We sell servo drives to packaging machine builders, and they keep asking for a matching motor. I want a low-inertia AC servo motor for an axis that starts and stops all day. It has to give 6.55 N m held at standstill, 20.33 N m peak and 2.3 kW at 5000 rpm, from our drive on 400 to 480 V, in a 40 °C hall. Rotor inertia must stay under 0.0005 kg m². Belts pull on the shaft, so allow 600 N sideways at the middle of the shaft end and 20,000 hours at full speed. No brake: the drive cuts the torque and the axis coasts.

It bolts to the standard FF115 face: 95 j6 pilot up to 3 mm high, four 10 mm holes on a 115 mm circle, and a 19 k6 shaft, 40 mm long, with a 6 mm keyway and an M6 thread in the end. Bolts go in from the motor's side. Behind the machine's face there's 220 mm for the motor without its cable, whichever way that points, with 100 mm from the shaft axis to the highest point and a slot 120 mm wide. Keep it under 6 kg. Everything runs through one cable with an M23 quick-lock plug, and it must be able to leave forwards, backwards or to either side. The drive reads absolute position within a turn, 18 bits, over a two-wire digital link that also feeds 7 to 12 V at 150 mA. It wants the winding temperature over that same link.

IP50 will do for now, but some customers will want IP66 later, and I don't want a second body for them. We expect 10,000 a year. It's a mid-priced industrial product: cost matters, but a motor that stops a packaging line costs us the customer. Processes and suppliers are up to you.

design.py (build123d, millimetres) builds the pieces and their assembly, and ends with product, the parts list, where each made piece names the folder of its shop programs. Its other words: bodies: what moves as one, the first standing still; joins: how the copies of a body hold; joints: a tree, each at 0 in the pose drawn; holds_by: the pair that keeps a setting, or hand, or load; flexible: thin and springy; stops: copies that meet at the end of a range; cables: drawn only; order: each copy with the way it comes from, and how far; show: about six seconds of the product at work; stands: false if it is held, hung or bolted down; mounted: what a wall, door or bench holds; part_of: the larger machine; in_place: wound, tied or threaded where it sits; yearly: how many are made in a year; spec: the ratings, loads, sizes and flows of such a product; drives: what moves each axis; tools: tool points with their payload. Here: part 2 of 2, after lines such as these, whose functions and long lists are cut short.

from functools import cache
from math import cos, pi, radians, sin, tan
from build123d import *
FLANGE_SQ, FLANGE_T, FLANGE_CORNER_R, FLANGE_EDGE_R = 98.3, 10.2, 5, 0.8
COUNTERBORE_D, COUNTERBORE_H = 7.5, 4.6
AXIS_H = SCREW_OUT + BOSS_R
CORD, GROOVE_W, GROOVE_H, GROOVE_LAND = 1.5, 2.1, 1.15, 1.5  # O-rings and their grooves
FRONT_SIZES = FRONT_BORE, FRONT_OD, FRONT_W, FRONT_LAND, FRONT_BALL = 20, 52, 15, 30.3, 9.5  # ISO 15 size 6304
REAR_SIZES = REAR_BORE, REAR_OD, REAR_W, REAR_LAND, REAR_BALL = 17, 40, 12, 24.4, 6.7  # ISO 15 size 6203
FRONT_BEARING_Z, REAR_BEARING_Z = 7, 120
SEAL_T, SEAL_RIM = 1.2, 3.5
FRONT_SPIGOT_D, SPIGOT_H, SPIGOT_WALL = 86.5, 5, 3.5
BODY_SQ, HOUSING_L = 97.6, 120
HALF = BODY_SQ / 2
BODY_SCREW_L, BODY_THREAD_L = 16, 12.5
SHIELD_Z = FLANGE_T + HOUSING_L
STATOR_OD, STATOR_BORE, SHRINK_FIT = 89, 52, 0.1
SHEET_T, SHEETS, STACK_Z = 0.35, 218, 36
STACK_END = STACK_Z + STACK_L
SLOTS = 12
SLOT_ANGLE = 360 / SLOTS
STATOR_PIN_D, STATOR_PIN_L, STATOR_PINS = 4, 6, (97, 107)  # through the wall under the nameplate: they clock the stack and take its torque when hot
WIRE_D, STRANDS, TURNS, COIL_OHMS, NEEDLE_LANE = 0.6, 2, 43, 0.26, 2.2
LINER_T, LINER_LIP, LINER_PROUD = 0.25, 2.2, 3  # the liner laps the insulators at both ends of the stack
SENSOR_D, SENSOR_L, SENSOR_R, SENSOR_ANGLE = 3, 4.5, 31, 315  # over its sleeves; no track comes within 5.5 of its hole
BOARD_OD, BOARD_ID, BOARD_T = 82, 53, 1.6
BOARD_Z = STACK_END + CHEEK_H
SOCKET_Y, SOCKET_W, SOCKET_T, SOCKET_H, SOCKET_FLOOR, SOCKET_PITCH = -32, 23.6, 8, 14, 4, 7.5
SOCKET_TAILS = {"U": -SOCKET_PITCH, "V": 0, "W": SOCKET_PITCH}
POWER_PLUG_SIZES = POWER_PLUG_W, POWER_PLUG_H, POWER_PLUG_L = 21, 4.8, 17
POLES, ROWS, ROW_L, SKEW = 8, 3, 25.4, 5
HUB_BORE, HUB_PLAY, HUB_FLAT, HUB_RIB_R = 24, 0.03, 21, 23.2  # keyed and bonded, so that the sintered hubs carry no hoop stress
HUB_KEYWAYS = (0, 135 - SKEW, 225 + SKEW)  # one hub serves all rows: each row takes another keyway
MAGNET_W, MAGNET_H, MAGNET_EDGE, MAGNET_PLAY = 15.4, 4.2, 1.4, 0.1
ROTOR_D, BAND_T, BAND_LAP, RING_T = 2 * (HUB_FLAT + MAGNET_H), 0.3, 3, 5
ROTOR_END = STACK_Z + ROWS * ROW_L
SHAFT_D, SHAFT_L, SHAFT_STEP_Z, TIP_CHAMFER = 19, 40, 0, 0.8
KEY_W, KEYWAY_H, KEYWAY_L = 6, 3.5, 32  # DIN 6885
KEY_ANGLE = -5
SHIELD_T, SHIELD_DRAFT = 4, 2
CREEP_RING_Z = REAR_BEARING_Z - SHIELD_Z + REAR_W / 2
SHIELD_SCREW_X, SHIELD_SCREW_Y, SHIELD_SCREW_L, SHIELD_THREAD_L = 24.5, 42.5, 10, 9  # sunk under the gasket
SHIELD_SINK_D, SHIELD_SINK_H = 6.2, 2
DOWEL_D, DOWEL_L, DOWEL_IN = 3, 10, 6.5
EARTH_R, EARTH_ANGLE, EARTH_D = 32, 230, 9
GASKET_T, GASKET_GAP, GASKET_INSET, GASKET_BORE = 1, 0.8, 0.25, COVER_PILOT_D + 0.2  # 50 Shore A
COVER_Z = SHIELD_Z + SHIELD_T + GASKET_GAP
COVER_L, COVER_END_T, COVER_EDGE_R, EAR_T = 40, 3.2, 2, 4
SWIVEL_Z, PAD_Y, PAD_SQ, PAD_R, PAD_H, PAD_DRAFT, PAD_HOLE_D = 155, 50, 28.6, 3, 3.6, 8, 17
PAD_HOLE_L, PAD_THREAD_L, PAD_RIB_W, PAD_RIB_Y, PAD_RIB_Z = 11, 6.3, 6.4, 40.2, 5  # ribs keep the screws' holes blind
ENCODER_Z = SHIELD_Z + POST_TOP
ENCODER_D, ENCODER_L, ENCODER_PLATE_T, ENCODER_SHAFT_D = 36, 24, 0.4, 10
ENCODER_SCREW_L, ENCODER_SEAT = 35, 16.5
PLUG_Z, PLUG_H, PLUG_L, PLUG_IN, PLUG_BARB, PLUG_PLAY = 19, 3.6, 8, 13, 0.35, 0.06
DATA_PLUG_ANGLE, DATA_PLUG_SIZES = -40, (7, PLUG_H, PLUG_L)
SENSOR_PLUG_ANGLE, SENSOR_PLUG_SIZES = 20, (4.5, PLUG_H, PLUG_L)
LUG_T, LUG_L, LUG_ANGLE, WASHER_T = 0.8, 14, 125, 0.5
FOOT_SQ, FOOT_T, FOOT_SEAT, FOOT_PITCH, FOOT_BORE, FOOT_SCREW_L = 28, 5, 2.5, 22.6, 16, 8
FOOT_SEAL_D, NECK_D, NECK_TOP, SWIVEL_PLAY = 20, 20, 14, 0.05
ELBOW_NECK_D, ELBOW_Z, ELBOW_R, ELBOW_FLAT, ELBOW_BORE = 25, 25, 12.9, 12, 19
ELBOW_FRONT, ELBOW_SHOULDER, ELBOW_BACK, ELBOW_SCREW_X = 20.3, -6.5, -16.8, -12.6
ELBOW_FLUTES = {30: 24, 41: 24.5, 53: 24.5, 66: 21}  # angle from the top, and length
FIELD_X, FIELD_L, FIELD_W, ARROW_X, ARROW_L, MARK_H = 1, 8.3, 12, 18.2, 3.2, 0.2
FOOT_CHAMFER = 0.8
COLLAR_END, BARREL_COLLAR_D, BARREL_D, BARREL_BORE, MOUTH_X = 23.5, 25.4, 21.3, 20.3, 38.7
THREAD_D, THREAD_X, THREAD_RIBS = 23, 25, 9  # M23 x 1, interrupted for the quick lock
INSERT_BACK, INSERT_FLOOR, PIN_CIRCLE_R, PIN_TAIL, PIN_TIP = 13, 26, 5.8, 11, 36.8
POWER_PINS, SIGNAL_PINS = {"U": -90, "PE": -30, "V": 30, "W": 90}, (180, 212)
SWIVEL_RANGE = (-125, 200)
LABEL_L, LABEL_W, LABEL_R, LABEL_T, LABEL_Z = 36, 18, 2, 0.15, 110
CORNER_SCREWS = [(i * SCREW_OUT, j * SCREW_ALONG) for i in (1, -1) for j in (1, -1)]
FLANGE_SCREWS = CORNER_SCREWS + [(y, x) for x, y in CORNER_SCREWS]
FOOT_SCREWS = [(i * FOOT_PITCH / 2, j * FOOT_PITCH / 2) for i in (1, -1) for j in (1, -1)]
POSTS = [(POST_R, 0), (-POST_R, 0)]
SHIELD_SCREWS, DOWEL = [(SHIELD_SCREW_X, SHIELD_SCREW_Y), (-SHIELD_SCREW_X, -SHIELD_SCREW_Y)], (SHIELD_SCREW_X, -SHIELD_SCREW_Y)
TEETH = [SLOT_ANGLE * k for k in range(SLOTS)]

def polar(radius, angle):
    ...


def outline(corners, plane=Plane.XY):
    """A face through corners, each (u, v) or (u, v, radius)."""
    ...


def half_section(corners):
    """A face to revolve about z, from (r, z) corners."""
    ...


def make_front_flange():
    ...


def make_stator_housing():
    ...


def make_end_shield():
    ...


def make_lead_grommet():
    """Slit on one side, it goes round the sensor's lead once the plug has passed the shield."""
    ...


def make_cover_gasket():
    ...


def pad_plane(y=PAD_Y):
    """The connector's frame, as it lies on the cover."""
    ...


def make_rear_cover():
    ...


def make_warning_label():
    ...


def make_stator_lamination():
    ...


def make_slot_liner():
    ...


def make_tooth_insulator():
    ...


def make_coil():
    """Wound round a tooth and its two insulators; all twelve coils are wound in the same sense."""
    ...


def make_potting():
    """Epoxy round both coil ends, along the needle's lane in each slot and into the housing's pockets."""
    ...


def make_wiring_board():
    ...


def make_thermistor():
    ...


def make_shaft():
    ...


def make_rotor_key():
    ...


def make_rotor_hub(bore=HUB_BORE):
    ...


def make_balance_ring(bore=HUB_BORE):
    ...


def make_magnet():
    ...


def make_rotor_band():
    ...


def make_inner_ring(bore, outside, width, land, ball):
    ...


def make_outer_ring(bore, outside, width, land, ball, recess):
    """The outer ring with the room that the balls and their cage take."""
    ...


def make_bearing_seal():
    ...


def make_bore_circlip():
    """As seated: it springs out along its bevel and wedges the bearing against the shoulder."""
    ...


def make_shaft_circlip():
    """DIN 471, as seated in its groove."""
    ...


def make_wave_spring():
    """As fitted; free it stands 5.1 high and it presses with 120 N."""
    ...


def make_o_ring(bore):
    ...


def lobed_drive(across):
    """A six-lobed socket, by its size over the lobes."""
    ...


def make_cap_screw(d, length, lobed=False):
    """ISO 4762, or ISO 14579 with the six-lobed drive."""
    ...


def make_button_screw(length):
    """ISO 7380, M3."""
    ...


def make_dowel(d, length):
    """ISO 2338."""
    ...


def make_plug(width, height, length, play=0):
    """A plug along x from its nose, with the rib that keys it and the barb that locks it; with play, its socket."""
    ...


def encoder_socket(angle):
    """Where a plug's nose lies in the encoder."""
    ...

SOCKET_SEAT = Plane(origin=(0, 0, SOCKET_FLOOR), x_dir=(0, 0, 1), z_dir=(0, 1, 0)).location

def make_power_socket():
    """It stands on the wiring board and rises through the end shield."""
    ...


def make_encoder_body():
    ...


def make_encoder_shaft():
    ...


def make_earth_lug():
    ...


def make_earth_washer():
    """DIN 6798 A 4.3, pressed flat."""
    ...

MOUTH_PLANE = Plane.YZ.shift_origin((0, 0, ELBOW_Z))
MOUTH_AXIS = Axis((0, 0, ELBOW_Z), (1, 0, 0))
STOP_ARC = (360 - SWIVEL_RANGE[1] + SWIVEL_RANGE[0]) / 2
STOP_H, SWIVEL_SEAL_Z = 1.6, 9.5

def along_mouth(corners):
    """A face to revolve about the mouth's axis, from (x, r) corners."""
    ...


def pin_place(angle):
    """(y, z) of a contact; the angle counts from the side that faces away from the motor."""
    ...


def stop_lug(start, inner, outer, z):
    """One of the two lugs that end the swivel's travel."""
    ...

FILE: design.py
def make_connector_foot():
    neck, seal = NECK_D / 2, FOOT_SEAL_D / 2
    floor, low, high = neck + SWIVEL_PLAY - GROOVE_H, SWIVEL_SEAL_Z - GROOVE_W / 2, SWIVEL_SEAL_Z + GROOVE_W / 2
    with BuildPart() as foot:
        with BuildSketch():
            RectangleRounded(FOOT_SQ, FOOT_SQ, 2.7)
        extrude(amount=FOOT_T)
        chamfer(foot.edges().group_by(Axis.Z)[-1], FOOT_CHAMFER)
        with BuildSketch(Plane.XY.offset(FOOT_SEAT)), GridLocations(FOOT_PITCH + 4, FOOT_PITCH + 4, 2, 2):
            RectangleRounded(10.4, 10.4, 3.2)
        extrude(amount=FOOT_T, mode=Mode.SUBTRACT)
        revolve(half_section([(0, FOOT_T), (neck, FOOT_T), (neck, low), (floor, low), (floor, high), (neck, high), (neck, NECK_TOP - 2),
                              (neck + 0.7, NECK_TOP - 2), (neck + 0.7, NECK_TOP - 0.7), (neck, NECK_TOP), (0, NECK_TOP)]))
        add(stop_lug(SWIVEL_RANGE[1] + STOP_ARC, neck - 1, neck + 1.1, FOOT_T - 1))
        revolve(half_section([(seal - 0.3, 0), (seal - 0.3 + GROOVE_W, 0), (seal - 0.3 + GROOVE_W, GROOVE_H), (seal - 0.3, GROOVE_H)]), mode=Mode.SUBTRACT)
        Hole(FOOT_BORE / 2)
        with Locations(FOOT_SCREWS):
            Hole(1.6)
    return foot.part


def make_connector_elbow():
    r, neck, base, top = ELBOW_R, ELBOW_NECK_D / 2, FOOT_T + SWIVEL_PLAY, ELBOW_Z + ELBOW_FLAT
    seat, bore = NECK_D / 2 + SWIVEL_PLAY, ELBOW_BORE / 2
    with BuildPart() as elbow:
        # the lid: a barrel with a flat top, narrowing to a round nose, with four flutes a side
        revolve(along_mouth([(ELBOW_BACK, 0), (ELBOW_BACK, r), (ELBOW_FRONT - 0.4, r), (ELBOW_FRONT, r - 0.4), (ELBOW_FRONT, 0)]), MOUTH_AXIS)
        plan = [(ELBOW_FRONT + 1, r + 1), (ELBOW_SHOULDER, r + 1, 12), (ELBOW_BACK + 0.3, 6.5, 6)]
        extrude(outline(plan + [(x, -y, *rest) for x, y, *rest in reversed(plan)]), top, mode=Mode.INTERSECT)
        extrude(outline([(ELBOW_BACK - 1, 0), (-5, 0), (-5, ELBOW_Z - 5), (ELBOW_BACK - 1, top - 5)], Plane.XZ), r + 1, both=True, mode=Mode.SUBTRACT)
        for angle, length in ELBOW_FLUTES.items():
            with BuildSketch(MOUTH_PLANE.offset(ELBOW_FRONT - 1.2)):
                with Locations([Rot(Z=90 + side * angle) * Pos(r, 0) for side in (1, -1)]):
                    Rectangle(0.9, 1.2)
            extrude(amount=-length, mode=Mode.SUBTRACT)
        # the sunk field on the lid, and the arrow by which the cable's plug is lined up
        field = [(FIELD_X, FIELD_W / 2), (FIELD_X - FIELD_L, FIELD_W / 2, 5.5), (FIELD_X - FIELD_L, -FIELD_W / 2, 5.5), (FIELD_X, -FIELD_W / 2)]
        arrow = [(ARROW_X, 0), (ARROW_X - ARROW_L, ARROW_L / 2), (ARROW_X - 0.6 * ARROW_L, 0), (ARROW_X - ARROW_L, -ARROW_L / 2)]
        for mark in (field, arrow):
            extrude(outline(mark, Plane.XY.offset(top)), -MARK_H, mode=Mode.SUBTRACT)
        # the seam between the lid and the body
        with BuildSketch(Plane.XZ):
            with BuildLine():
                Polyline((ELBOW_BACK, ELBOW_Z + 6.5), (-6, ELBOW_Z + 6.5), (-3, ELBOW_Z + 1), (ELBOW_FRONT, ELBOW_Z + 1))
            trace(line_width=0.3)
        seam = extrude(amount=r + 1, both=True, mode=Mode.PRIVATE)
        add(seam - revolve(along_mouth([(ELBOW_BACK, 0), (ELBOW_BACK, r - 0.3), (ELBOW_FRONT + 1, r - 0.3), (ELBOW_FRONT + 1, 0)]), MOUTH_AXIS, mode=Mode.PRIVATE), mode=Mode.SUBTRACT)
        # the neck, and the boss that takes the lid's screw
        revolve(half_section([(0, base), (neck, base), (neck, base + 3), (neck - 0.4, base + 3.6), (neck - 0.4, ELBOW_Z + 2), (6, ELBOW_Z + 8), (0, ELBOW_Z + 8)]))
        with BuildSketch(Plane.XY.offset(base + 4)), Locations((-7, 0)):
            RectangleRounded(10, 9, 3)
        with BuildSketch(Plane.XY.offset(top - 4.5)), Locations((-10, 0)):
            RectangleRounded(11, 9, 3)
        loft(ruled=True)
        with Locations((9, r, ELBOW_Z + 1), (9, -r, ELBOW_Z + 1)):
            Box(6, 1.6, 6, mode=Mode.SUBTRACT)
        # the lid's sunk screw with its six-lobed drive
        with BuildSketch(Plane.XY.offset(top)), Locations((ELBOW_SCREW_X, 0)):
            Circle(2.9)
            Circle(2.5, mode=Mode.SUBTRACT)
            add(lobed_drive(2.8))
        extrude(amount=-0.9, mode=Mode.SUBTRACT)
        # the seat on the foot, and the way for the leads
        revolve(half_section([(0, base), (seat + 1.2, base), (seat + 1.2, FOOT_T + STOP_H + 0.2), (seat, FOOT_T + STOP_H + 0.2), (seat, NECK_TOP - 2.05),
                              (seat + 0.7, NECK_TOP - 2.05), (seat + 0.7, NECK_TOP + 0.1), (bore, NECK_TOP + 0.1), (bore, ELBOW_Z), (0, ELBOW_Z)]), mode=Mode.SUBTRACT)
        add(stop_lug(0, seat + 0.1, seat + 1.8, base))
        revolve(along_mouth([(-7.5, 0), (-7.5, bore - 0.3, 6), (INSERT_BACK, bore - 0.3), (INSERT_BACK, BARREL_D / 2), (ELBOW_FRONT, BARREL_D / 2), (ELBOW_FRONT, 0)]),
                MOUTH_AXIS, mode=Mode.SUBTRACT)
    return elbow.part


def make_connector_barrel():
    r, crest, collar, bore = BARREL_D / 2, THREAD_D / 2, BARREL_COLLAR_D / 2, BARREL_BORE / 2
    ribs = [c for k in range(THREAD_RIBS) for c in ((THREAD_X + k + 0.1, r + 0.25), (THREAD_X + k + 0.42, crest), (THREAD_X + k + 0.58, crest), (THREAD_X + k + 0.9, r + 0.25))]
    with BuildPart() as barrel:
        revolve(along_mouth([(INSERT_BACK, bore), (INSERT_BACK, r), (ELBOW_FRONT, r), (ELBOW_FRONT, collar), (COLLAR_END - 0.6, collar), (COLLAR_END, collar - 0.6),
                             (COLLAR_END, r + 0.25), *ribs, (THREAD_X + THREAD_RIBS + 0.3, r), (MOUTH_X - 0.2, r), (MOUTH_X, r - 0.2), (MOUTH_X, bore)]), MOUTH_AXIS)
        # the lanes of the quick lock
        with BuildSketch(MOUTH_PLANE.offset(COLLAR_END + 0.6)):
            with PolarLocations(crest, 4, 45):
                Rectangle(4, 4.5)
            Circle(r + 0.1, mode=Mode.SUBTRACT)
        extrude(amount=MOUTH_X, mode=Mode.SUBTRACT)
        with Locations((ELBOW_FRONT + 2.4, collar, ELBOW_Z + 1), (ELBOW_FRONT + 2.4, -collar, ELBOW_Z + 1)):
            Box(3.6, 1.2, 8, mode=Mode.SUBTRACT)
    return barrel.part


def make_connector_insert():
    r = BARREL_BORE / 2
    with BuildPart() as insert:
        revolve(along_mouth([(INSERT_BACK, 0), (INSERT_BACK, r), (MOUTH_X - 0.2, r), (MOUTH_X - 0.2, r - 0.8), (MOUTH_X - 0.8, r - 1.1), (INSERT_FLOOR, r - 1.1), (INSERT_FLOOR, 0)]), MOUTH_AXIS)
        # the ribs that key the plug
        with BuildSketch(MOUTH_PLANE.offset(INSERT_FLOOR)):
            with Locations([Rot(Z=a) * Pos(r - 1.2, 0) for a in (-25, 125, 205)]):
                Rectangle(1.4, 3)
        extrude(amount=MOUTH_X - INSERT_FLOOR - 1.5)
        for angles, d in ((POWER_PINS.values(), 2), ((*SIGNAL_PINS, 148), 1)):
            with BuildSketch(Plane.YZ.offset(INSERT_BACK)), Locations([pin_place(a) for a in angles]):
                Circle(d / 2)
            extrude(amount=INSERT_FLOOR - INSERT_BACK, mode=Mode.SUBTRACT)
    return insert.part


def make_pin(d):
    """A crimp contact along z, from the end that takes the lead."""
    barrel, length = INSERT_BACK - PIN_TAIL, PIN_TIP - PIN_TAIL
    with BuildPart() as pin:
        revolve(half_section([(0, 0), (d / 2 + 0.4, 0), (d / 2 + 0.4, barrel), (d / 2, barrel), (d / 2, length, 0.45 * d), (0, length)]))
    return pin.part


# ---------------------------------------------------------------- assembly

MOTOR = Plane(origin=(0, 0, AXIS_H), x_dir=(0, 0, 1), z_dir=(1, 0, 0)).location
ROTOR = MOTOR * Rot(Z=KEY_ANGLE)
PAD = MOTOR * Pos(Z=COVER_Z) * pad_plane().location
ROW_PLACES = [ROTOR * Pos(Z=STACK_Z + row * ROW_L) * Rot(Z=-HUB_KEYWAYS[k]) for row, k in enumerate((2, 0, 1))]
MAGNET_PLACES = [row * Rot(Z=360 * k / POLES) * Pos(HUB_FLAT, 0, MAGNET_PLAY / 2) for row in ROW_PLACES for k in range(POLES)]
LUG = MOTOR * Pos(*polar(EARTH_R, EARTH_ANGLE), ENCODER_Z) * Rot(Z=LUG_ANGLE)
DATA_PLUG, SENSOR_PLUG = (MOTOR * Pos(Z=ENCODER_Z) * encoder_socket(angle) for angle in (DATA_PLUG_ANGLE, SENSOR_PLUG_ANGLE))
SENSOR = MOTOR * Pos(*polar(SENSOR_R, SENSOR_ANGLE))
SOCKET = MOTOR * Pos(0, SOCKET_Y, BOARD_Z + BOARD_T)
GROOVE_MIDDLE = GROOVE_LAND + GROOVE_W / 2

if __name__ == "__main__":
    lamination, liner, insulator, coil = make_stator_lamination(), make_slot_liner(), make_tooth_insulator(), make_coil()
    hub, magnet, ring, bearing_seal = make_rotor_hub(), make_magnet(), make_balance_ring(), make_bearing_seal()
    body_screw, small_screw = make_cap_screw(4, BODY_SCREW_L), make_cap_screw(3, FOOT_SCREW_L, lobed=True)
    plate_screw, power_pin, signal_pin = make_cap_screw(3, 6), make_pin(2), make_pin(1)
    shield_screw, stator_pin = make_button_screw(SHIELD_SCREW_L), make_dowel(STATOR_PIN_D, STATOR_PIN_L)
    assembly = Compound(children=[
        MOTOR * make_front_flange(),  # Front flange-1
        MOTOR * Pos(Z=FLANGE_T) * make_stator_housing(),  # Stator housing-1
        MOTOR * Pos(Z=SHIELD_Z) * make_end_shield(),  # End shield-1
        *[MOTOR * Pos(x, y, SHIELD_Z + SHIELD_T - SHIELD_SINK_H) * shield_screw for x, y in SHIELD_SCREWS],  # Shield screw
        MOTOR * Pos(*DOWEL, SHIELD_Z + SHIELD_T - DOWEL_L) * make_dowel(DOWEL_D, DOWEL_L),  # Shield dowel-1
        *[MOTOR * Pos(0.1 - HALF, 0, z) * Rot(Y=90) * stator_pin for z in STATOR_PINS],  # Stator pin
        SENSOR * Pos(Z=SHIELD_Z) * make_lead_grommet(),  # Lead grommet-1
        MOTOR * Pos(Z=COVER_Z - (GASKET_GAP + GASKET_T) / 2) * make_cover_gasket(),  # Cover gasket-1
        MOTOR * Pos(Z=COVER_Z) * make_rear_cover(),  # Rear cover-1
        MOTOR * Pos(HALF, 0, LABEL_Z) * Rot(Y=90) * make_warning_label(),  # Warning label-1
        MOTOR * Pos(-HALF, 0, LABEL_Z) * Rot(Y=-90) * make_warning_label(),  # Nameplate-1
        *[MOTOR * Pos(x, y, COUNTERBORE_H) * Rot(X=180) * body_screw for x, y in FLANGE_SCREWS],  # Body screw
        *[MOTOR * Pos(x, y, COVER_Z + EAR_T) * body_screw for x, y in CORNER_SCREWS],  # Body screw
        MOTOR * Pos(Z=FLANGE_T + GROOVE_MIDDLE) * make_o_ring(FRONT_SPIGOT_D - 2.5),  # Flange O-ring-1
        MOTOR * Pos(Z=SHIELD_Z - GROOVE_MIDDLE) * make_o_ring(STATOR_OD - 2.5),  # Shield O-ring-1
        *[MOTOR * Pos(Z=STACK_Z + k * SHEET_T) * lamination for k in range(SHEETS)],  # Stator lamination
        *[MOTOR * Pos(Z=STACK_Z - LINER_PROUD) * Rot(Z=a + SLOT_ANGLE / 2) * liner for a in TEETH],  # Slot liner
        *[MOTOR * Pos(Z=STACK_Z) * Rot(Z=a) * Rot(Y=180) * insulator for a in TEETH],  # Tooth insulator
        *[MOTOR * Pos(Z=STACK_END) * Rot(Z=a) * insulator for a in TEETH],  # Tooth insulator
        *[MOTOR * Pos(Z=STACK_Z) * Rot(Z=a) * coil for a in TEETH],  # Coil
        MOTOR * Pos(Z=STACK_Z) * make_potting(),  # Potting-1
        MOTOR * Pos(Z=BOARD_Z) * make_wiring_board(),  # Wiring board-1
        SOCKET * make_power_socket(),  # Power socket-1
        SOCKET * SOCKET_SEAT * make_plug(*POWER_PLUG_SIZES),  # Power plug-1
        SENSOR * Pos(Z=BOARD_Z) * make_thermistor(),  # Thermistor-1
        ROTOR * make_shaft(),  # Shaft-1
        ROTOR * Pos(0, HUB_BORE / 2 - KEYWAY_H, (STACK_Z + ROTOR_END) / 2) * make_rotor_key(),  # Rotor key-1
        *[place * hub for place in ROW_PLACES],  # Rotor hub
        *[place * magnet for place in MAGNET_PLACES],  # Magnet
        *[ROTOR * Pos(Z=z) * ring for z in (STACK_Z - RING_T, ROTOR_END)],  # Balance ring
        ROTOR * Pos(Z=STACK_Z - BAND_LAP) * make_rotor_band(),  # Rotor band-1
        MOTOR * Pos(Z=FRONT_BEARING_Z) * make_inner_ring(*FRONT_SIZES),  # Front bearing inner ring-1
        MOTOR * Pos(Z=FRONT_BEARING_Z) * make_outer_ring(*FRONT_SIZES, SEAL_T),  # Front bearing outer ring-1
        *[MOTOR * Pos(Z=FRONT_BEARING_Z + z) * bearing_seal for z in (0.3, FRONT_W - SEAL_T)],  # Front bearing seal
        MOTOR * Rot(Z=90) * make_bore_circlip(),  # Bore circlip-1
        ROTOR * Pos(Z=FRONT_BEARING_Z) * make_shaft_circlip(),  # Shaft circlip-1
        MOTOR * Pos(Z=REAR_BEARING_Z) * make_inner_ring(*REAR_SIZES),  # Rear bearing inner ring-1
        MOTOR * Pos(Z=REAR_BEARING_Z) * make_outer_ring(*REAR_SIZES, 0.3),  # Rear bearing outer ring-1
        MOTOR * Pos(Z=SHIELD_Z + CREEP_RING_Z) * make_o_ring(REAR_OD - 0.5),  # Bearing O-ring-1
        MOTOR * Pos(Z=REAR_BEARING_Z + REAR_W) * make_wave_spring(),  # Wave spring-1
        MOTOR * Pos(Z=ENCODER_Z) * make_encoder_body(),  # Encoder body-1
        MOTOR * Pos(Z=ENCODER_Z) * make_encoder_shaft(),  # Encoder shaft-1
        MOTOR * Pos(Z=ENCODER_Z + ENCODER_SEAT) * make_cap_screw(4, ENCODER_SCREW_L),  # Encoder screw-1
        *[MOTOR * Pos(x, y, ENCODER_Z + ENCODER_PLATE_T) * plate_screw for x, y in POSTS],  # Plate screw
        DATA_PLUG * make_plug(*DATA_PLUG_SIZES),  # Encoder plug-1
        SENSOR_PLUG * make_plug(*SENSOR_PLUG_SIZES),  # Sensor plug-1
        LUG * make_earth_lug(),  # Earth lug-1
        LUG * Pos(Z=LUG_T) * make_earth_washer(),  # Earth washer-1
        LUG * Pos(Z=LUG_T + WASHER_T) * make_cap_screw(4, 8),  # Earth screw-1
        PAD * make_connector_foot(),  # Connector foot-1
        PAD * Pos(Z=GROOVE_H / 2) * make_o_ring(FOOT_SEAL_D),  # Foot O-ring-1
        PAD * Pos(Z=SWIVEL_SEAL_Z) * make_o_ring(NECK_D - 2.5),  # Swivel O-ring-1
        *[PAD * Pos(x, y, FOOT_SEAT) * small_screw for x, y in FOOT_SCREWS],  # Connector screw
        PAD * make_connector_elbow(),  # Connector elbow-1
        PAD * make_connector_barrel(),  # Connector barrel-1
        PAD * make_connector_insert(),  # Connector insert-1
        *[PAD * Pos(PIN_TAIL, *pin_place(a)) * Rot(Y=90) * power_pin for a in POWER_PINS.values()],  # Power pin
        *[PAD * Pos(PIN_TAIL, *pin_place(a)) * Rot(Y=90) * signal_pin for a in SIGNAL_PINS],  # Signal pin
    ])


def at(frame, *point):
    return [round(v, 3) for v in (frame * Pos(*point)).position]


def way(frame, *direction):
    return [round(v, 4) for v in ((frame * Pos(*direction)).position - frame.position).normalized()]


def copies(name, count, first=1):
    return [f"{name}-{k}" for k in range(first, first + count)]


def female(d, pitch, start, end):
    return {"male": False, "d": d, "pitch": pitch, "from": list(start), "to": list(end)}


def lead(d, colour, *stations):
    """A cable through stations: (body, frame, point, direction)."""
    return {"d": d, "finish": f"{colour} plastic", "through": [[body, at(frame, *p), way(frame, *v)] for body, frame, p, v in stations]}


def round_encoder(sense, *places):
    """A lead's stations round the encoder, each (radius, angle, z): slack for the swivel, and for holding the cover aside."""
    return [("frame", MOTOR, (*polar(radius, angle), z), (*polar(sense, angle + 90), 0)) for radius, angle, z in places]


def up_the_elbow(entry, neck, contact):
    """A lead's stations from the pad to its contact; entry and neck are its (x, y) at the two ends of the bore."""
    return [("frame", PAD, (*entry, -PAD_HOLE_L), (0, 0, 1)), ("frame", PAD, (*neck, NECK_TOP - 3), (0, 0, 1)), ("connector", PAD, (PIN_TAIL, *contact), (1, 0, 0))]


def phase_lead(name, colour, z, entry, neck):
    """From the power plug, half round the encoder on its -x side, to the connector."""
    x, last_z = SOCKET_TAILS[name], SWIVEL_Z - entry[0]
    return lead(2.2, colour, ("frame", SOCKET, (x, 0, SOCKET_FLOOR + POWER_PLUG_L), (0, 0, 1)),
                *round_encoder(-1, (31, 244 + 1.5 * x, z), (30, 180, (z + last_z) / 2), (30, 125, last_z)),
                *up_the_elbow(entry, neck, pin_place(POWER_PINS[name])))


REARWARD, FORWARD, OUTWARD = way(MOTOR, 0, 0, 1), way(MOTOR, 0, 0, -1), way(PAD, 0, 0, 1)
LAMINATIONS, LINERS, COILS = copies("Stator lamination", SHEETS), copies("Slot liner", SLOTS), copies("Coil", SLOTS)
INSULATORS, HUBS, MAGNETS = copies("Tooth insulator", 2 * SLOTS), copies("Rotor hub", ROWS), copies("Magnet", ROWS * POLES)
FRONT_BEARING = ["Front bearing inner ring-1", "Front bearing outer ring-1", *copies("Front bearing seal", 2)]
ELBOW = ["Connector elbow-1", "Connector barrel-1", "Connector insert-1", *copies("Power pin", 4), *copies("Signal pin", 2)]
POWER_CONNECTOR = "keyed three-pole wire-to-board connector, 7.5 pitch, 600 V 34 A, 150 C"
# Both bearings have clearance C3, as their inner rings are tight on the shaft and run warmer than the outer ones
BEARING_6304 = "deep-groove ball bearing 6304-2RS C3, 20 x 52 x 15"
BEARING_6203 = "deep-groove ball bearing 6203-2RS C3, 17 x 40 x 12"
ENCODER = "optical single-turn absolute encoder, 18 bit, two-wire digital link, 7 to 12 V 150 mA, tapered shaft"
CONNECTOR = "M23 quick-lock angled rotatable receptacle, hybrid, 630 V 30 A, with friction swivel"
BLACK = "black paint"

product = {
    "name": "AC servo motor, 115 mm frame",
    "yearly": 10000,
    "pieces": {
        "Front flange": {"folder": "front_flange", "material": "aluminium A356", "finish": BLACK, "inside": "aluminium"},
        "Stator housing": {"folder": "stator_housing", "material": "aluminium 6063-T6", "finish": BLACK,
                           "threads": [female(4, 0.7, (x, y, 0), (x, y, BODY_THREAD_L)) for x, y in FLANGE_SCREWS]
                           + [female(4, 0.7, (x, y, HOUSING_L), (x, y, HOUSING_L - BODY_THREAD_L)) for x, y in CORNER_SCREWS]
                           + [female(3, 0.5, (x, y, HOUSING_L), (x, y, HOUSING_L - SHIELD_THREAD_L)) for x, y in SHIELD_SCREWS]},
        "End shield": {"folder": "end_shield", "material": "aluminium A380", "finish": BLACK},
        "Rear cover": {"folder": "rear_cover", "material": "aluminium A380", "finish": BLACK},
        "Cover gasket": {"folder": "cover_gasket", "material": "silicone", "finish": "black rubber"},
        "Warning label": {"folder": "warning_label", "material": "PET", "finish": "white plastic"},
        "Nameplate": {"folder": "warning_label", "material": "PET", "finish": "#d8d8d8 plastic"},
        # The strip comes coated with insulating bonding varnish
        "Stator lamination": {"folder": "stator_lamination", "material": "electrical steel M270-35A", "finish": "steel"},
        "Slot liner": {"folder": "slot_liner", "material": "PPSU", "finish": "#d9b878 plastic", "flexible": True},
        "Tooth insulator": {"folder": "tooth_insulator", "material": "PPS-GF40", "finish": "#c9b48f plastic"},
        "Wiring board": {"folder": "wiring_board", "material": "FR4", "finish": "green plastic"},
        # The output key and the shipping cap come loose with the motor and are left off
        "Shaft": {"folder": "shaft", "material": "alloy steel 42CrMo4", "finish": "steel"},
        "Rotor hub": {"folder": "rotor_hub", "material": "sintered steel", "finish": "steel"},
        # The last few gram millimetres are drilled out of the rings on the balancing machine
        "Balance ring": {"folder": "balance_ring", "material": "sintered stainless steel", "finish": "stainless steel"},
        # Wire, resin and cord are bought and take their shape in the motor; each is drawn as one solid
        "Coil": {"bought": f"enamelled copper winding wire {WIRE_D}, grade 2, class H, {STRANDS} x {TURNS} turns in parallel", "material": "copper", "finish": "copper", "grams": 44},
        "Potting": {"bought": "epoxy potting resin, class H", "material": "epoxy", "finish": "#3a3028 plastic", "grams": 113},
        "Thermistor": {"bought": "PT1000 winding temperature sensor, bead and lead in two sleeves: reinforced insulation, 6 kV impulse", "finish": "blue plastic", "grams": 0.1},
        "Lead grommet": {"bought": "slit silicone grommet for an 8 hole in a 4 wall", "material": "silicone", "finish": "#8a3a28 rubber", "grams": 0.4},
        "Power socket": {"bought": f"socket of a {POWER_CONNECTOR}", "finish": "black plastic", "grams": 3},
        "Power plug": {"bought": f"crimp plug of a {POWER_CONNECTOR}", "finish": "white plastic", "grams": 3},
        # The magnets are bought unmagnetised; the finished rotor is magnetised north and south in turn.
        "Magnet": {"bought": "sintered NdFeB magnet N42SH, crowned, 25.3 x 15.4 x 4.2", "material": "NdFeB", "finish": "nickel", "grams": 9.7},
        "Rotor band": {"bought": "aramid cord, wound wet with epoxy resin", "material": "aramid cord", "finish": "#c8a83c plastic", "grams": 5},
        "Rotor key": {"bought": "parallel key DIN 6885 A 6 x 6 x 80", "material": "steel", "finish": "steel", "grams": 22},
        "Front bearing inner ring": {"bought": BEARING_6304, "material": "steel", "finish": "steel", "grams": 42},
        "Front bearing outer ring": {"bought": BEARING_6304, "material": "steel", "finish": "steel", "grams": 100},
        "Front bearing seal": {"bought": BEARING_6304, "finish": "black plastic", "grams": 2},
        # The rear bearing is sealed too, and both have high-temperature grease; its seals aren't drawn
        "Rear bearing inner ring": {"bought": BEARING_6203, "material": "steel", "finish": "steel", "grams": 19},
        "Rear bearing outer ring": {"bought": BEARING_6203, "material": "steel", "finish": "steel", "grams": 46},
        "Bore circlip": {"bought": "bevelled internal circlip 52 x 2, 15 degrees", "material": "spring steel", "finish": "blackened steel", "grams": 8, "flexible": True},
        "Shaft circlip": {"bought": "external circlip DIN 471 20 x 1.2", "material": "spring steel", "finish": "blackened steel", "grams": 1.3, "flexible": True},
        "Wave spring": {"bought": "bearing preload wave spring for a 40 bore, 5.1 free, 120 N at 2", "material": "spring steel", "finish": "blackened steel", "grams": 1.4, "flexible": True},
        "Flange O-ring": {"bought": "ORING 84x1.5", "material": "rubber FKM"},
        "Shield O-ring": {"bought": "ORING 86.5x1.5", "material": "rubber FKM"},
        "Bearing O-ring": {"bought": "ORING 39.5x1.5", "material": "rubber FKM"},
        "Foot O-ring": {"bought": "ORING 20x1.5", "material": "rubber FKM"},
        "Encoder body": {"bought": ENCODER, "finish": "aluminium", "grams": 85},
        "Encoder shaft": {"bought": ENCODER, "material": "steel", "finish": "steel", "grams": 12},
        "Encoder plug": {"bought": "keyed four-pin crimp plug with friction lock, 1.25 pitch", "finish": "blue plastic", "grams": 0.3},
        "Sensor plug": {"bought": "keyed two-pin crimp plug with friction lock, 1.25 pitch", "finish": "white plastic", "grams": 0.2},
        "Stator pin": {"bought": "ISO2338 4x6"},
        "Shield dowel": {"bought": "ISO2338 3x10"},
        "Earth lug": {"bought": "crimp ring terminal M4, 1.5 mm2", "material": "copper", "finish": "tin", "grams": 0.8},

        "Earth washer": {"bought": "serrated lock washer DIN 6798 A 4.3", "material": "spring steel", "finish": "zinc steel", "grams": 0.15},
        # All screws but the earth and shield screws, which carry the earth, have a thread-locking patch; it isn't listed as a join
        # The shield screws pass the sealed wall: an FKM ring in a groove under each head seals it, and the rim bears on bare metal; the ring isn't drawn
        "Shield screw": {"bought": "self-sealing button head screw ISO 7380 M3 x 10", "material": "steel", "finish": "blackened steel", "grams": 0.7,
                         "threads": [{"male": True, "d": 3, "pitch": 0.5, "from": [0, 0, 0], "to": [0, 0, -SHIELD_SCREW_L]}]},
        "Body screw": {"bought": "ISO4762 M4x16", "finish": "blackened steel"},
        "Encoder screw": {"bought": "ISO4762 M4x35"},
        "Plate screw": {"bought": "ISO4762 M3x6"},
        "Earth screw": {"bought": "ISO4762 M4x8"},
        "Connector screw": {"bought": "hexalobular socket cap screw ISO 14579 M3 x 8", "material": "steel", "finish": "blackened steel", "grams": 0.9,
                            "threads": [{"male": True, "d": 3, "pitch": 0.5, "from": [0, 0, 0], "to": [0, 0, -FOOT_SCREW_L]}]},
        "Connector foot": {"bought": CONNECTOR, "material": "zinc", "finish": BLACK, "grams": 20},
        "Swivel O-ring": {"bought": CONNECTOR, "material": "rubber FKM", "finish": "black rubber", "grams": 0.2},
        "Connector elbow": {"bought": CONNECTOR, "material": "zinc", "finish": "#26282c paint", "grams": 60},
        "Connector barrel": {"bought": CONNECTOR, "material": "zinc", "finish": "nickel", "grams": 11},
        "Connector insert": {"bought": CONNECTOR, "material": "PA6-GF30 V0", "finish": "#b5432a plastic", "grams": 6},
        "Power pin": {"bought": CONNECTOR, "material": "brass", "finish": "gold", "grams": 0.7},
        "Signal pin": {"bought": CONNECTOR, "material": "brass", "finish": "gold", "grams": 0.2},
    },
    "bodies": {
        "frame": ["Front flange-1"],
        "rotor": ["Shaft-1", "Rotor key-1", *HUBS, *MAGNETS, *copies("Balance ring", 2), "Rotor band-1", "Shaft circlip-1",
                  "Front bearing inner ring-1", "Rear bearing inner ring-1", "Encoder shaft-1", "Encoder screw-1"],
        "connector": ELBOW,
    },
    "joins": [
        # The stack is pressed to its length and baked, which bonds the sheets by their varnish
        *[[a, b, "glue"] for a, b in zip(LAMINATIONS, LAMINATIONS[1:])],
        # The stack is shrunk into the housing, which is heated to 150 C
        *[[sheet, "Stator housing-1", "press"] for sheet in LAMINATIONS],
        *[[pin, "Stator housing-1", "press"] for pin in copies("Stator pin", 2)],
        ["Shield dowel-1", "End shield-1", "press"],
        *[[copy, "Wiring board-1", "solder"] for copy in (*COILS, "Power socket-1")],
        *[[coil, insulator, "tie"] for coil, insulator in zip(2 * COILS, INSULATORS)],
        # The resin is poured under vacuum: it also soaks the coils and fills the narrow gaps in the slots
        *[["Potting-1", copy, "glue"] for copy in (*COILS, *LINERS, "Thermistor-1", "Stator housing-1", "Wiring board-1")],
        *[[copy, "Shaft-1", "press"] for copy in ("Front bearing inner ring-1", "Rear bearing inner ring-1")],
        # Retaining compound for 180 C; under the hubs it also fills the key's play
        *[[copy, "Shaft-1", "glue"] for copy in (*HUBS, *copies("Balance ring", 2))],
        ["Front bearing outer ring-1", "Front flange-1", "glue"],
        *[[magnet, HUBS[k // POLES], "glue"] for k, magnet in enumerate(MAGNETS)],
        *[["Rotor band-1", copy, "glue"] for copy in copies("Balance ring", 2)],
        ["Lead grommet-1", "End shield-1", "snap"],
        ["Bore circlip-1", "Front flange-1", "snap"],
        ["Shaft circlip-1", "Shaft-1", "snap"],
        *[[plug, "Encoder body-1", "snap"] for plug in ("Encoder plug-1", "Sensor plug-1")],
        ["Power plug-1", "Power socket-1", "snap"],
        *[[label, "Stator housing-1", "glue"] for label in ("Warning label-1", "Nameplate-1")],
    ],
    "joints": [
        {"name": "shaft", "type": "hinge", "on": "frame", "moves": "rotor", "at": at(MOTOR, 0, 0, FRONT_BEARING_Z + FRONT_W / 2), "axis": REARWARD},
        {"name": "swivel", "type": "hinge", "on": "frame", "moves": "connector", "at": at(PAD, 0, 0, SWIVEL_SEAL_Z), "axis": OUTWARD,
         "range": list(SWIVEL_RANGE), "holds_by": ["Swivel O-ring-1", "Connector elbow-1"]},
    ],
    "stops": [{"joint": "swivel", "at": end, "between": ["Connector elbow-1", "Connector foot-1"]} for end in SWIVEL_RANGE],
    "drives": [{"joint": "shaft", "by": ["Coil-1", "Magnet-1"], "rated": 6.55, "peak": 20.33, "speed": 5000 * 6, "brake": False}],
    "tools": [{"on": "Shaft-1", "at": at(MOTOR, 0, 0, -SHAFT_L / 2), "payload_kg": 60}],
    # Supply, all from the drive in its cabinet, through the M23 connector:
    #   power    three phases, to 480 V, 6.3 A rms at stall and 23 A rms peak; 30 A contacts; leads U, V and W of 1.5 mm2
    #            to the power plug. The wiring board joins the four coils of a phase in series and the phases in a star:
    #            1.04 ohm a phase, 1.08 N m an ampere hot. U, V, W turns the shaft clockwise, seen from its end (IEC 60034-8)
    #   encoder  7 to 12 V, 150 mA, on the twisted data pair, from the two signal pins to the encoder's plug
    #   sensor   the winding's thermistor, on its own pair to the sensor plug of the encoder
    #   earth    green-yellow, 1.5 mm2, from the PE pin to the lug on the bare boss of the end shield
    # There is no brake, fan, fuse or stop button: the drive is fused, limits the current, trips on the
    # thermistor, and cuts the phases at its safe-torque-off input.
    # Both pairs run in sleeves of reinforced insulation for 600 V, on the side of the encoder away from the phases.
    "cables": [
        phase_lead("U", "brown", 155, (5, -0.9), (1, 5.4)),
        phase_lead("V", "black", 158.5, (-2.6, 3), (-3, -2.9)),
        phase_lead("W", "grey", 161.5, (-5, -0.9), (1, -5.4)),
        lead(2.2, "#8fb82a", ("frame", LUG, (LUG_L, 0, 1.9), (1, 0, 0)), *round_encoder(-1, (29, 170, 147.5), (26, 132, 153)),
             *up_the_elbow((2.6, 3), (-3, 2.9), pin_place(POWER_PINS["PE"]))),
        lead(2.6, "blue", ("frame", DATA_PLUG, (PLUG_L, 0, 0), (1, 0, 0)), *round_encoder(1, (33, -15, 160), (34, 18, 163.5), (29, 52, 160)),
             *up_the_elbow((0, -5), (2.6, 1), pin_place(sum(SIGNAL_PINS) / 2))),
        lead(2.4, "white", ("frame", SENSOR, (0, 0, BOARD_Z), (0, 0, 1)), ("frame", SENSOR, (0, 0, SHIELD_Z + 6), (0, 0, 1)),
             *round_encoder(1, (31, -30, 144.2), (30, 4.5, 144.2)),
             ("frame", SENSOR_PLUG, (PLUG_L + 9, 0, -8), (0, 0, 1)), ("frame", SENSOR_PLUG, (PLUG_L, 0, 0), (-1, 0, 0))),
    ],
    "order": [
        {"group": "stator", "steps": [
            {"put": LAMINATIONS[:1]},
            *[{"put": [sheet], "from": REARWARD, "travel": 2} for sheet in LAMINATIONS[1:]],
            {"put": LINERS, "from": REARWARD, "travel": 85},
            {"put": INSULATORS[:SLOTS], "from": FORWARD, "travel": 10},
            {"put": INSULATORS[SLOTS:], "from": REARWARD, "travel": 10},
            {"put": COILS, "in_place": "wound"},
            {"put": ["Wiring board-1"], "from": REARWARD, "travel": 10},
            {"put": ["Power socket-1"], "from": REARWARD, "travel": 10},
        ]},
        {"group": "rotor", "steps": [
            {"put": ["Shaft-1"]},
            {"put": ["Rotor key-1"], "from": way(ROTOR, 0, 1, 0), "travel": 20},
            {"put": ["Balance ring-1"], "from": REARWARD, "travel": 115},
            *[{"put": [copy], "from": REARWARD, "travel": 110} for copy in HUBS],
            *[{"put": [copy], "from": way(place, 1, 0, 0), "travel": 10} for copy, place in zip(MAGNETS, MAGNET_PLACES)],
            {"put": ["Balance ring-2"], "from": REARWARD, "travel": 35},
            {"put": ["Rotor band-1"], "in_place": "wound"},
            {"put": ["Rear bearing inner ring-1", "Rear bearing outer ring-1"], "from": REARWARD, "travel": 25},
        ]},
        {"group": "front end", "steps": [
            {"put": ["Front flange-1"]},
            {"put": FRONT_BEARING, "from": FORWARD, "travel": 30},
            {"put": ["Bore circlip-1"], "from": FORWARD, "travel": 15},
            {"put": ["Flange O-ring-1"], "from": REARWARD, "travel": 20},
            {"put": ["@rotor"], "from": REARWARD, "travel": 70},
            {"put": ["Shaft circlip-1"], "from": FORWARD, "travel": 50},
        ]},
        {"group": "shield", "steps": [
            {"put": ["End shield-1"]},
            {"put": ["Shield dowel-1"], "from": FORWARD, "travel": 15},
            {"put": ["Shield O-ring-1"], "from": FORWARD, "travel": 15},
            {"put": ["Wave spring-1"], "from": FORWARD, "travel": 20},
            {"put": ["Bearing O-ring-1"], "from": FORWARD, "travel": 15},
        ]},
        # On the bench the connector's leads go through the pad, and their contacts are then snapped into the plugs
        {"group": "cover", "steps": [
            {"put": ["Rear cover-1"]},
            {"put": ["Foot O-ring-1"], "from": OUTWARD, "travel": 10},
            {"put": ["Connector foot-1", "Swivel O-ring-1", *ELBOW], "from": OUTWARD, "travel": 20},
            *[{"put": [screw], "path": [[8.3 * v for v in OUTWARD], [20 * v for v in way(PAD, 0, y, 0)]]}
              for screw, (x, y) in zip(copies("Connector screw", 4), FOOT_SCREWS)],
        ]},
        {"put": ["Stator housing-1"]},
        {"put": copies("Stator pin", 2), "from": way(MOTOR, -1, 0, 0), "travel": 10},
        {"put": ["@stator"], "from": REARWARD, "travel": 110},
        {"put": ["Potting-1"], "in_place": "poured"},
        {"put": ["Thermistor-1"], "from": REARWARD, "travel": 15},
        {"put": ["@front end"], "from": FORWARD, "travel": 135},
        {"put": copies("Body screw", 8), "from": FORWARD, "travel": 30},
        {"put": ["@shield"], "from": REARWARD, "travel": 25},
        {"put": copies("Shield screw", 2), "from": REARWARD, "travel": 25},
        {"put": ["Lead grommet-1"], "from": REARWARD, "travel": 15},
        {"put": ["Encoder body-1", "Encoder shaft-1"], "from": REARWARD, "travel": 15},
        {"put": ["Encoder screw-1", *copies("Plate screw", 2)], "from": REARWARD, "travel": 45},
        {"put": ["Sensor plug-1"], "from": way(SENSOR_PLUG, 1, 0, 0), "travel": 12},
        {"put": ["Cover gasket-1"], "from": REARWARD, "travel": 35},
        # The cover is held beside the motor, on the side away from the connector, while its lug and its two plugs go on
        {"put": ["Earth lug-1"], "from": REARWARD, "travel": 30},
        {"put": ["Earth washer-1"], "from": REARWARD, "travel": 30},
        {"put": ["Earth screw-1"], "from": REARWARD, "travel": 35},
        {"put": ["Power plug-1"], "from": REARWARD, "travel": 40},
        {"put": ["Encoder plug-1"], "from": way(DATA_PLUG, 1, 0, 0), "travel": 12},
        {"put": ["@cover"], "from": REARWARD, "travel": 35},
        {"put": copies("Body screw", 4, 9), "from": REARWARD, "travel": 55},
        {"put": ["Warning label-1"], "from": way(MOTOR, 1, 0, 0), "travel": 10},
        {"put": ["Nameplate-1"], "from": way(MOTOR, -1, 0, 0), "travel": 10},
    ],
    "show": [
        {"move": {"swivel": 180}, "seconds": 1.2},
        {"move": {"shaft": 90}, "seconds": 0.6},
        {"move": {"shaft": 180}, "seconds": 0.6},
        {"move": {"shaft": 1080}, "seconds": 1.6, "steady": True},
        {"move": {"shaft": 0}, "seconds": 1.6},
        {"move": {"swivel": 0}, "seconds": 1},
    ],
    "stands": False,
    "mounted": ["Front flange-1"],
    "part_of": "servo axis of a packaging machine",
    "spec": {
        "grams": 5300,
        "size": [SHAFT_L + COVER_Z + COVER_L, AXIS_H + PAD_Y + ELBOW_Z + ELBOW_FLAT, 2 * AXIS_H],
        "mates": [["Front flange-1", "PCD 115"], ["Shaft-1", "M6"]],
        "volts": 480, "watts": 2300, "ip": 50,  # watts at the shaft; this version has no shaft seal
        "loads": [{"on": "Shaft-1", "newtons": 600, "way": [0, 0, -1], "at": at(MOTOR, 0, 0, -SHAFT_L / 2)}, {"joint": "shaft", "newton_metres": 20.33}],
    },
}
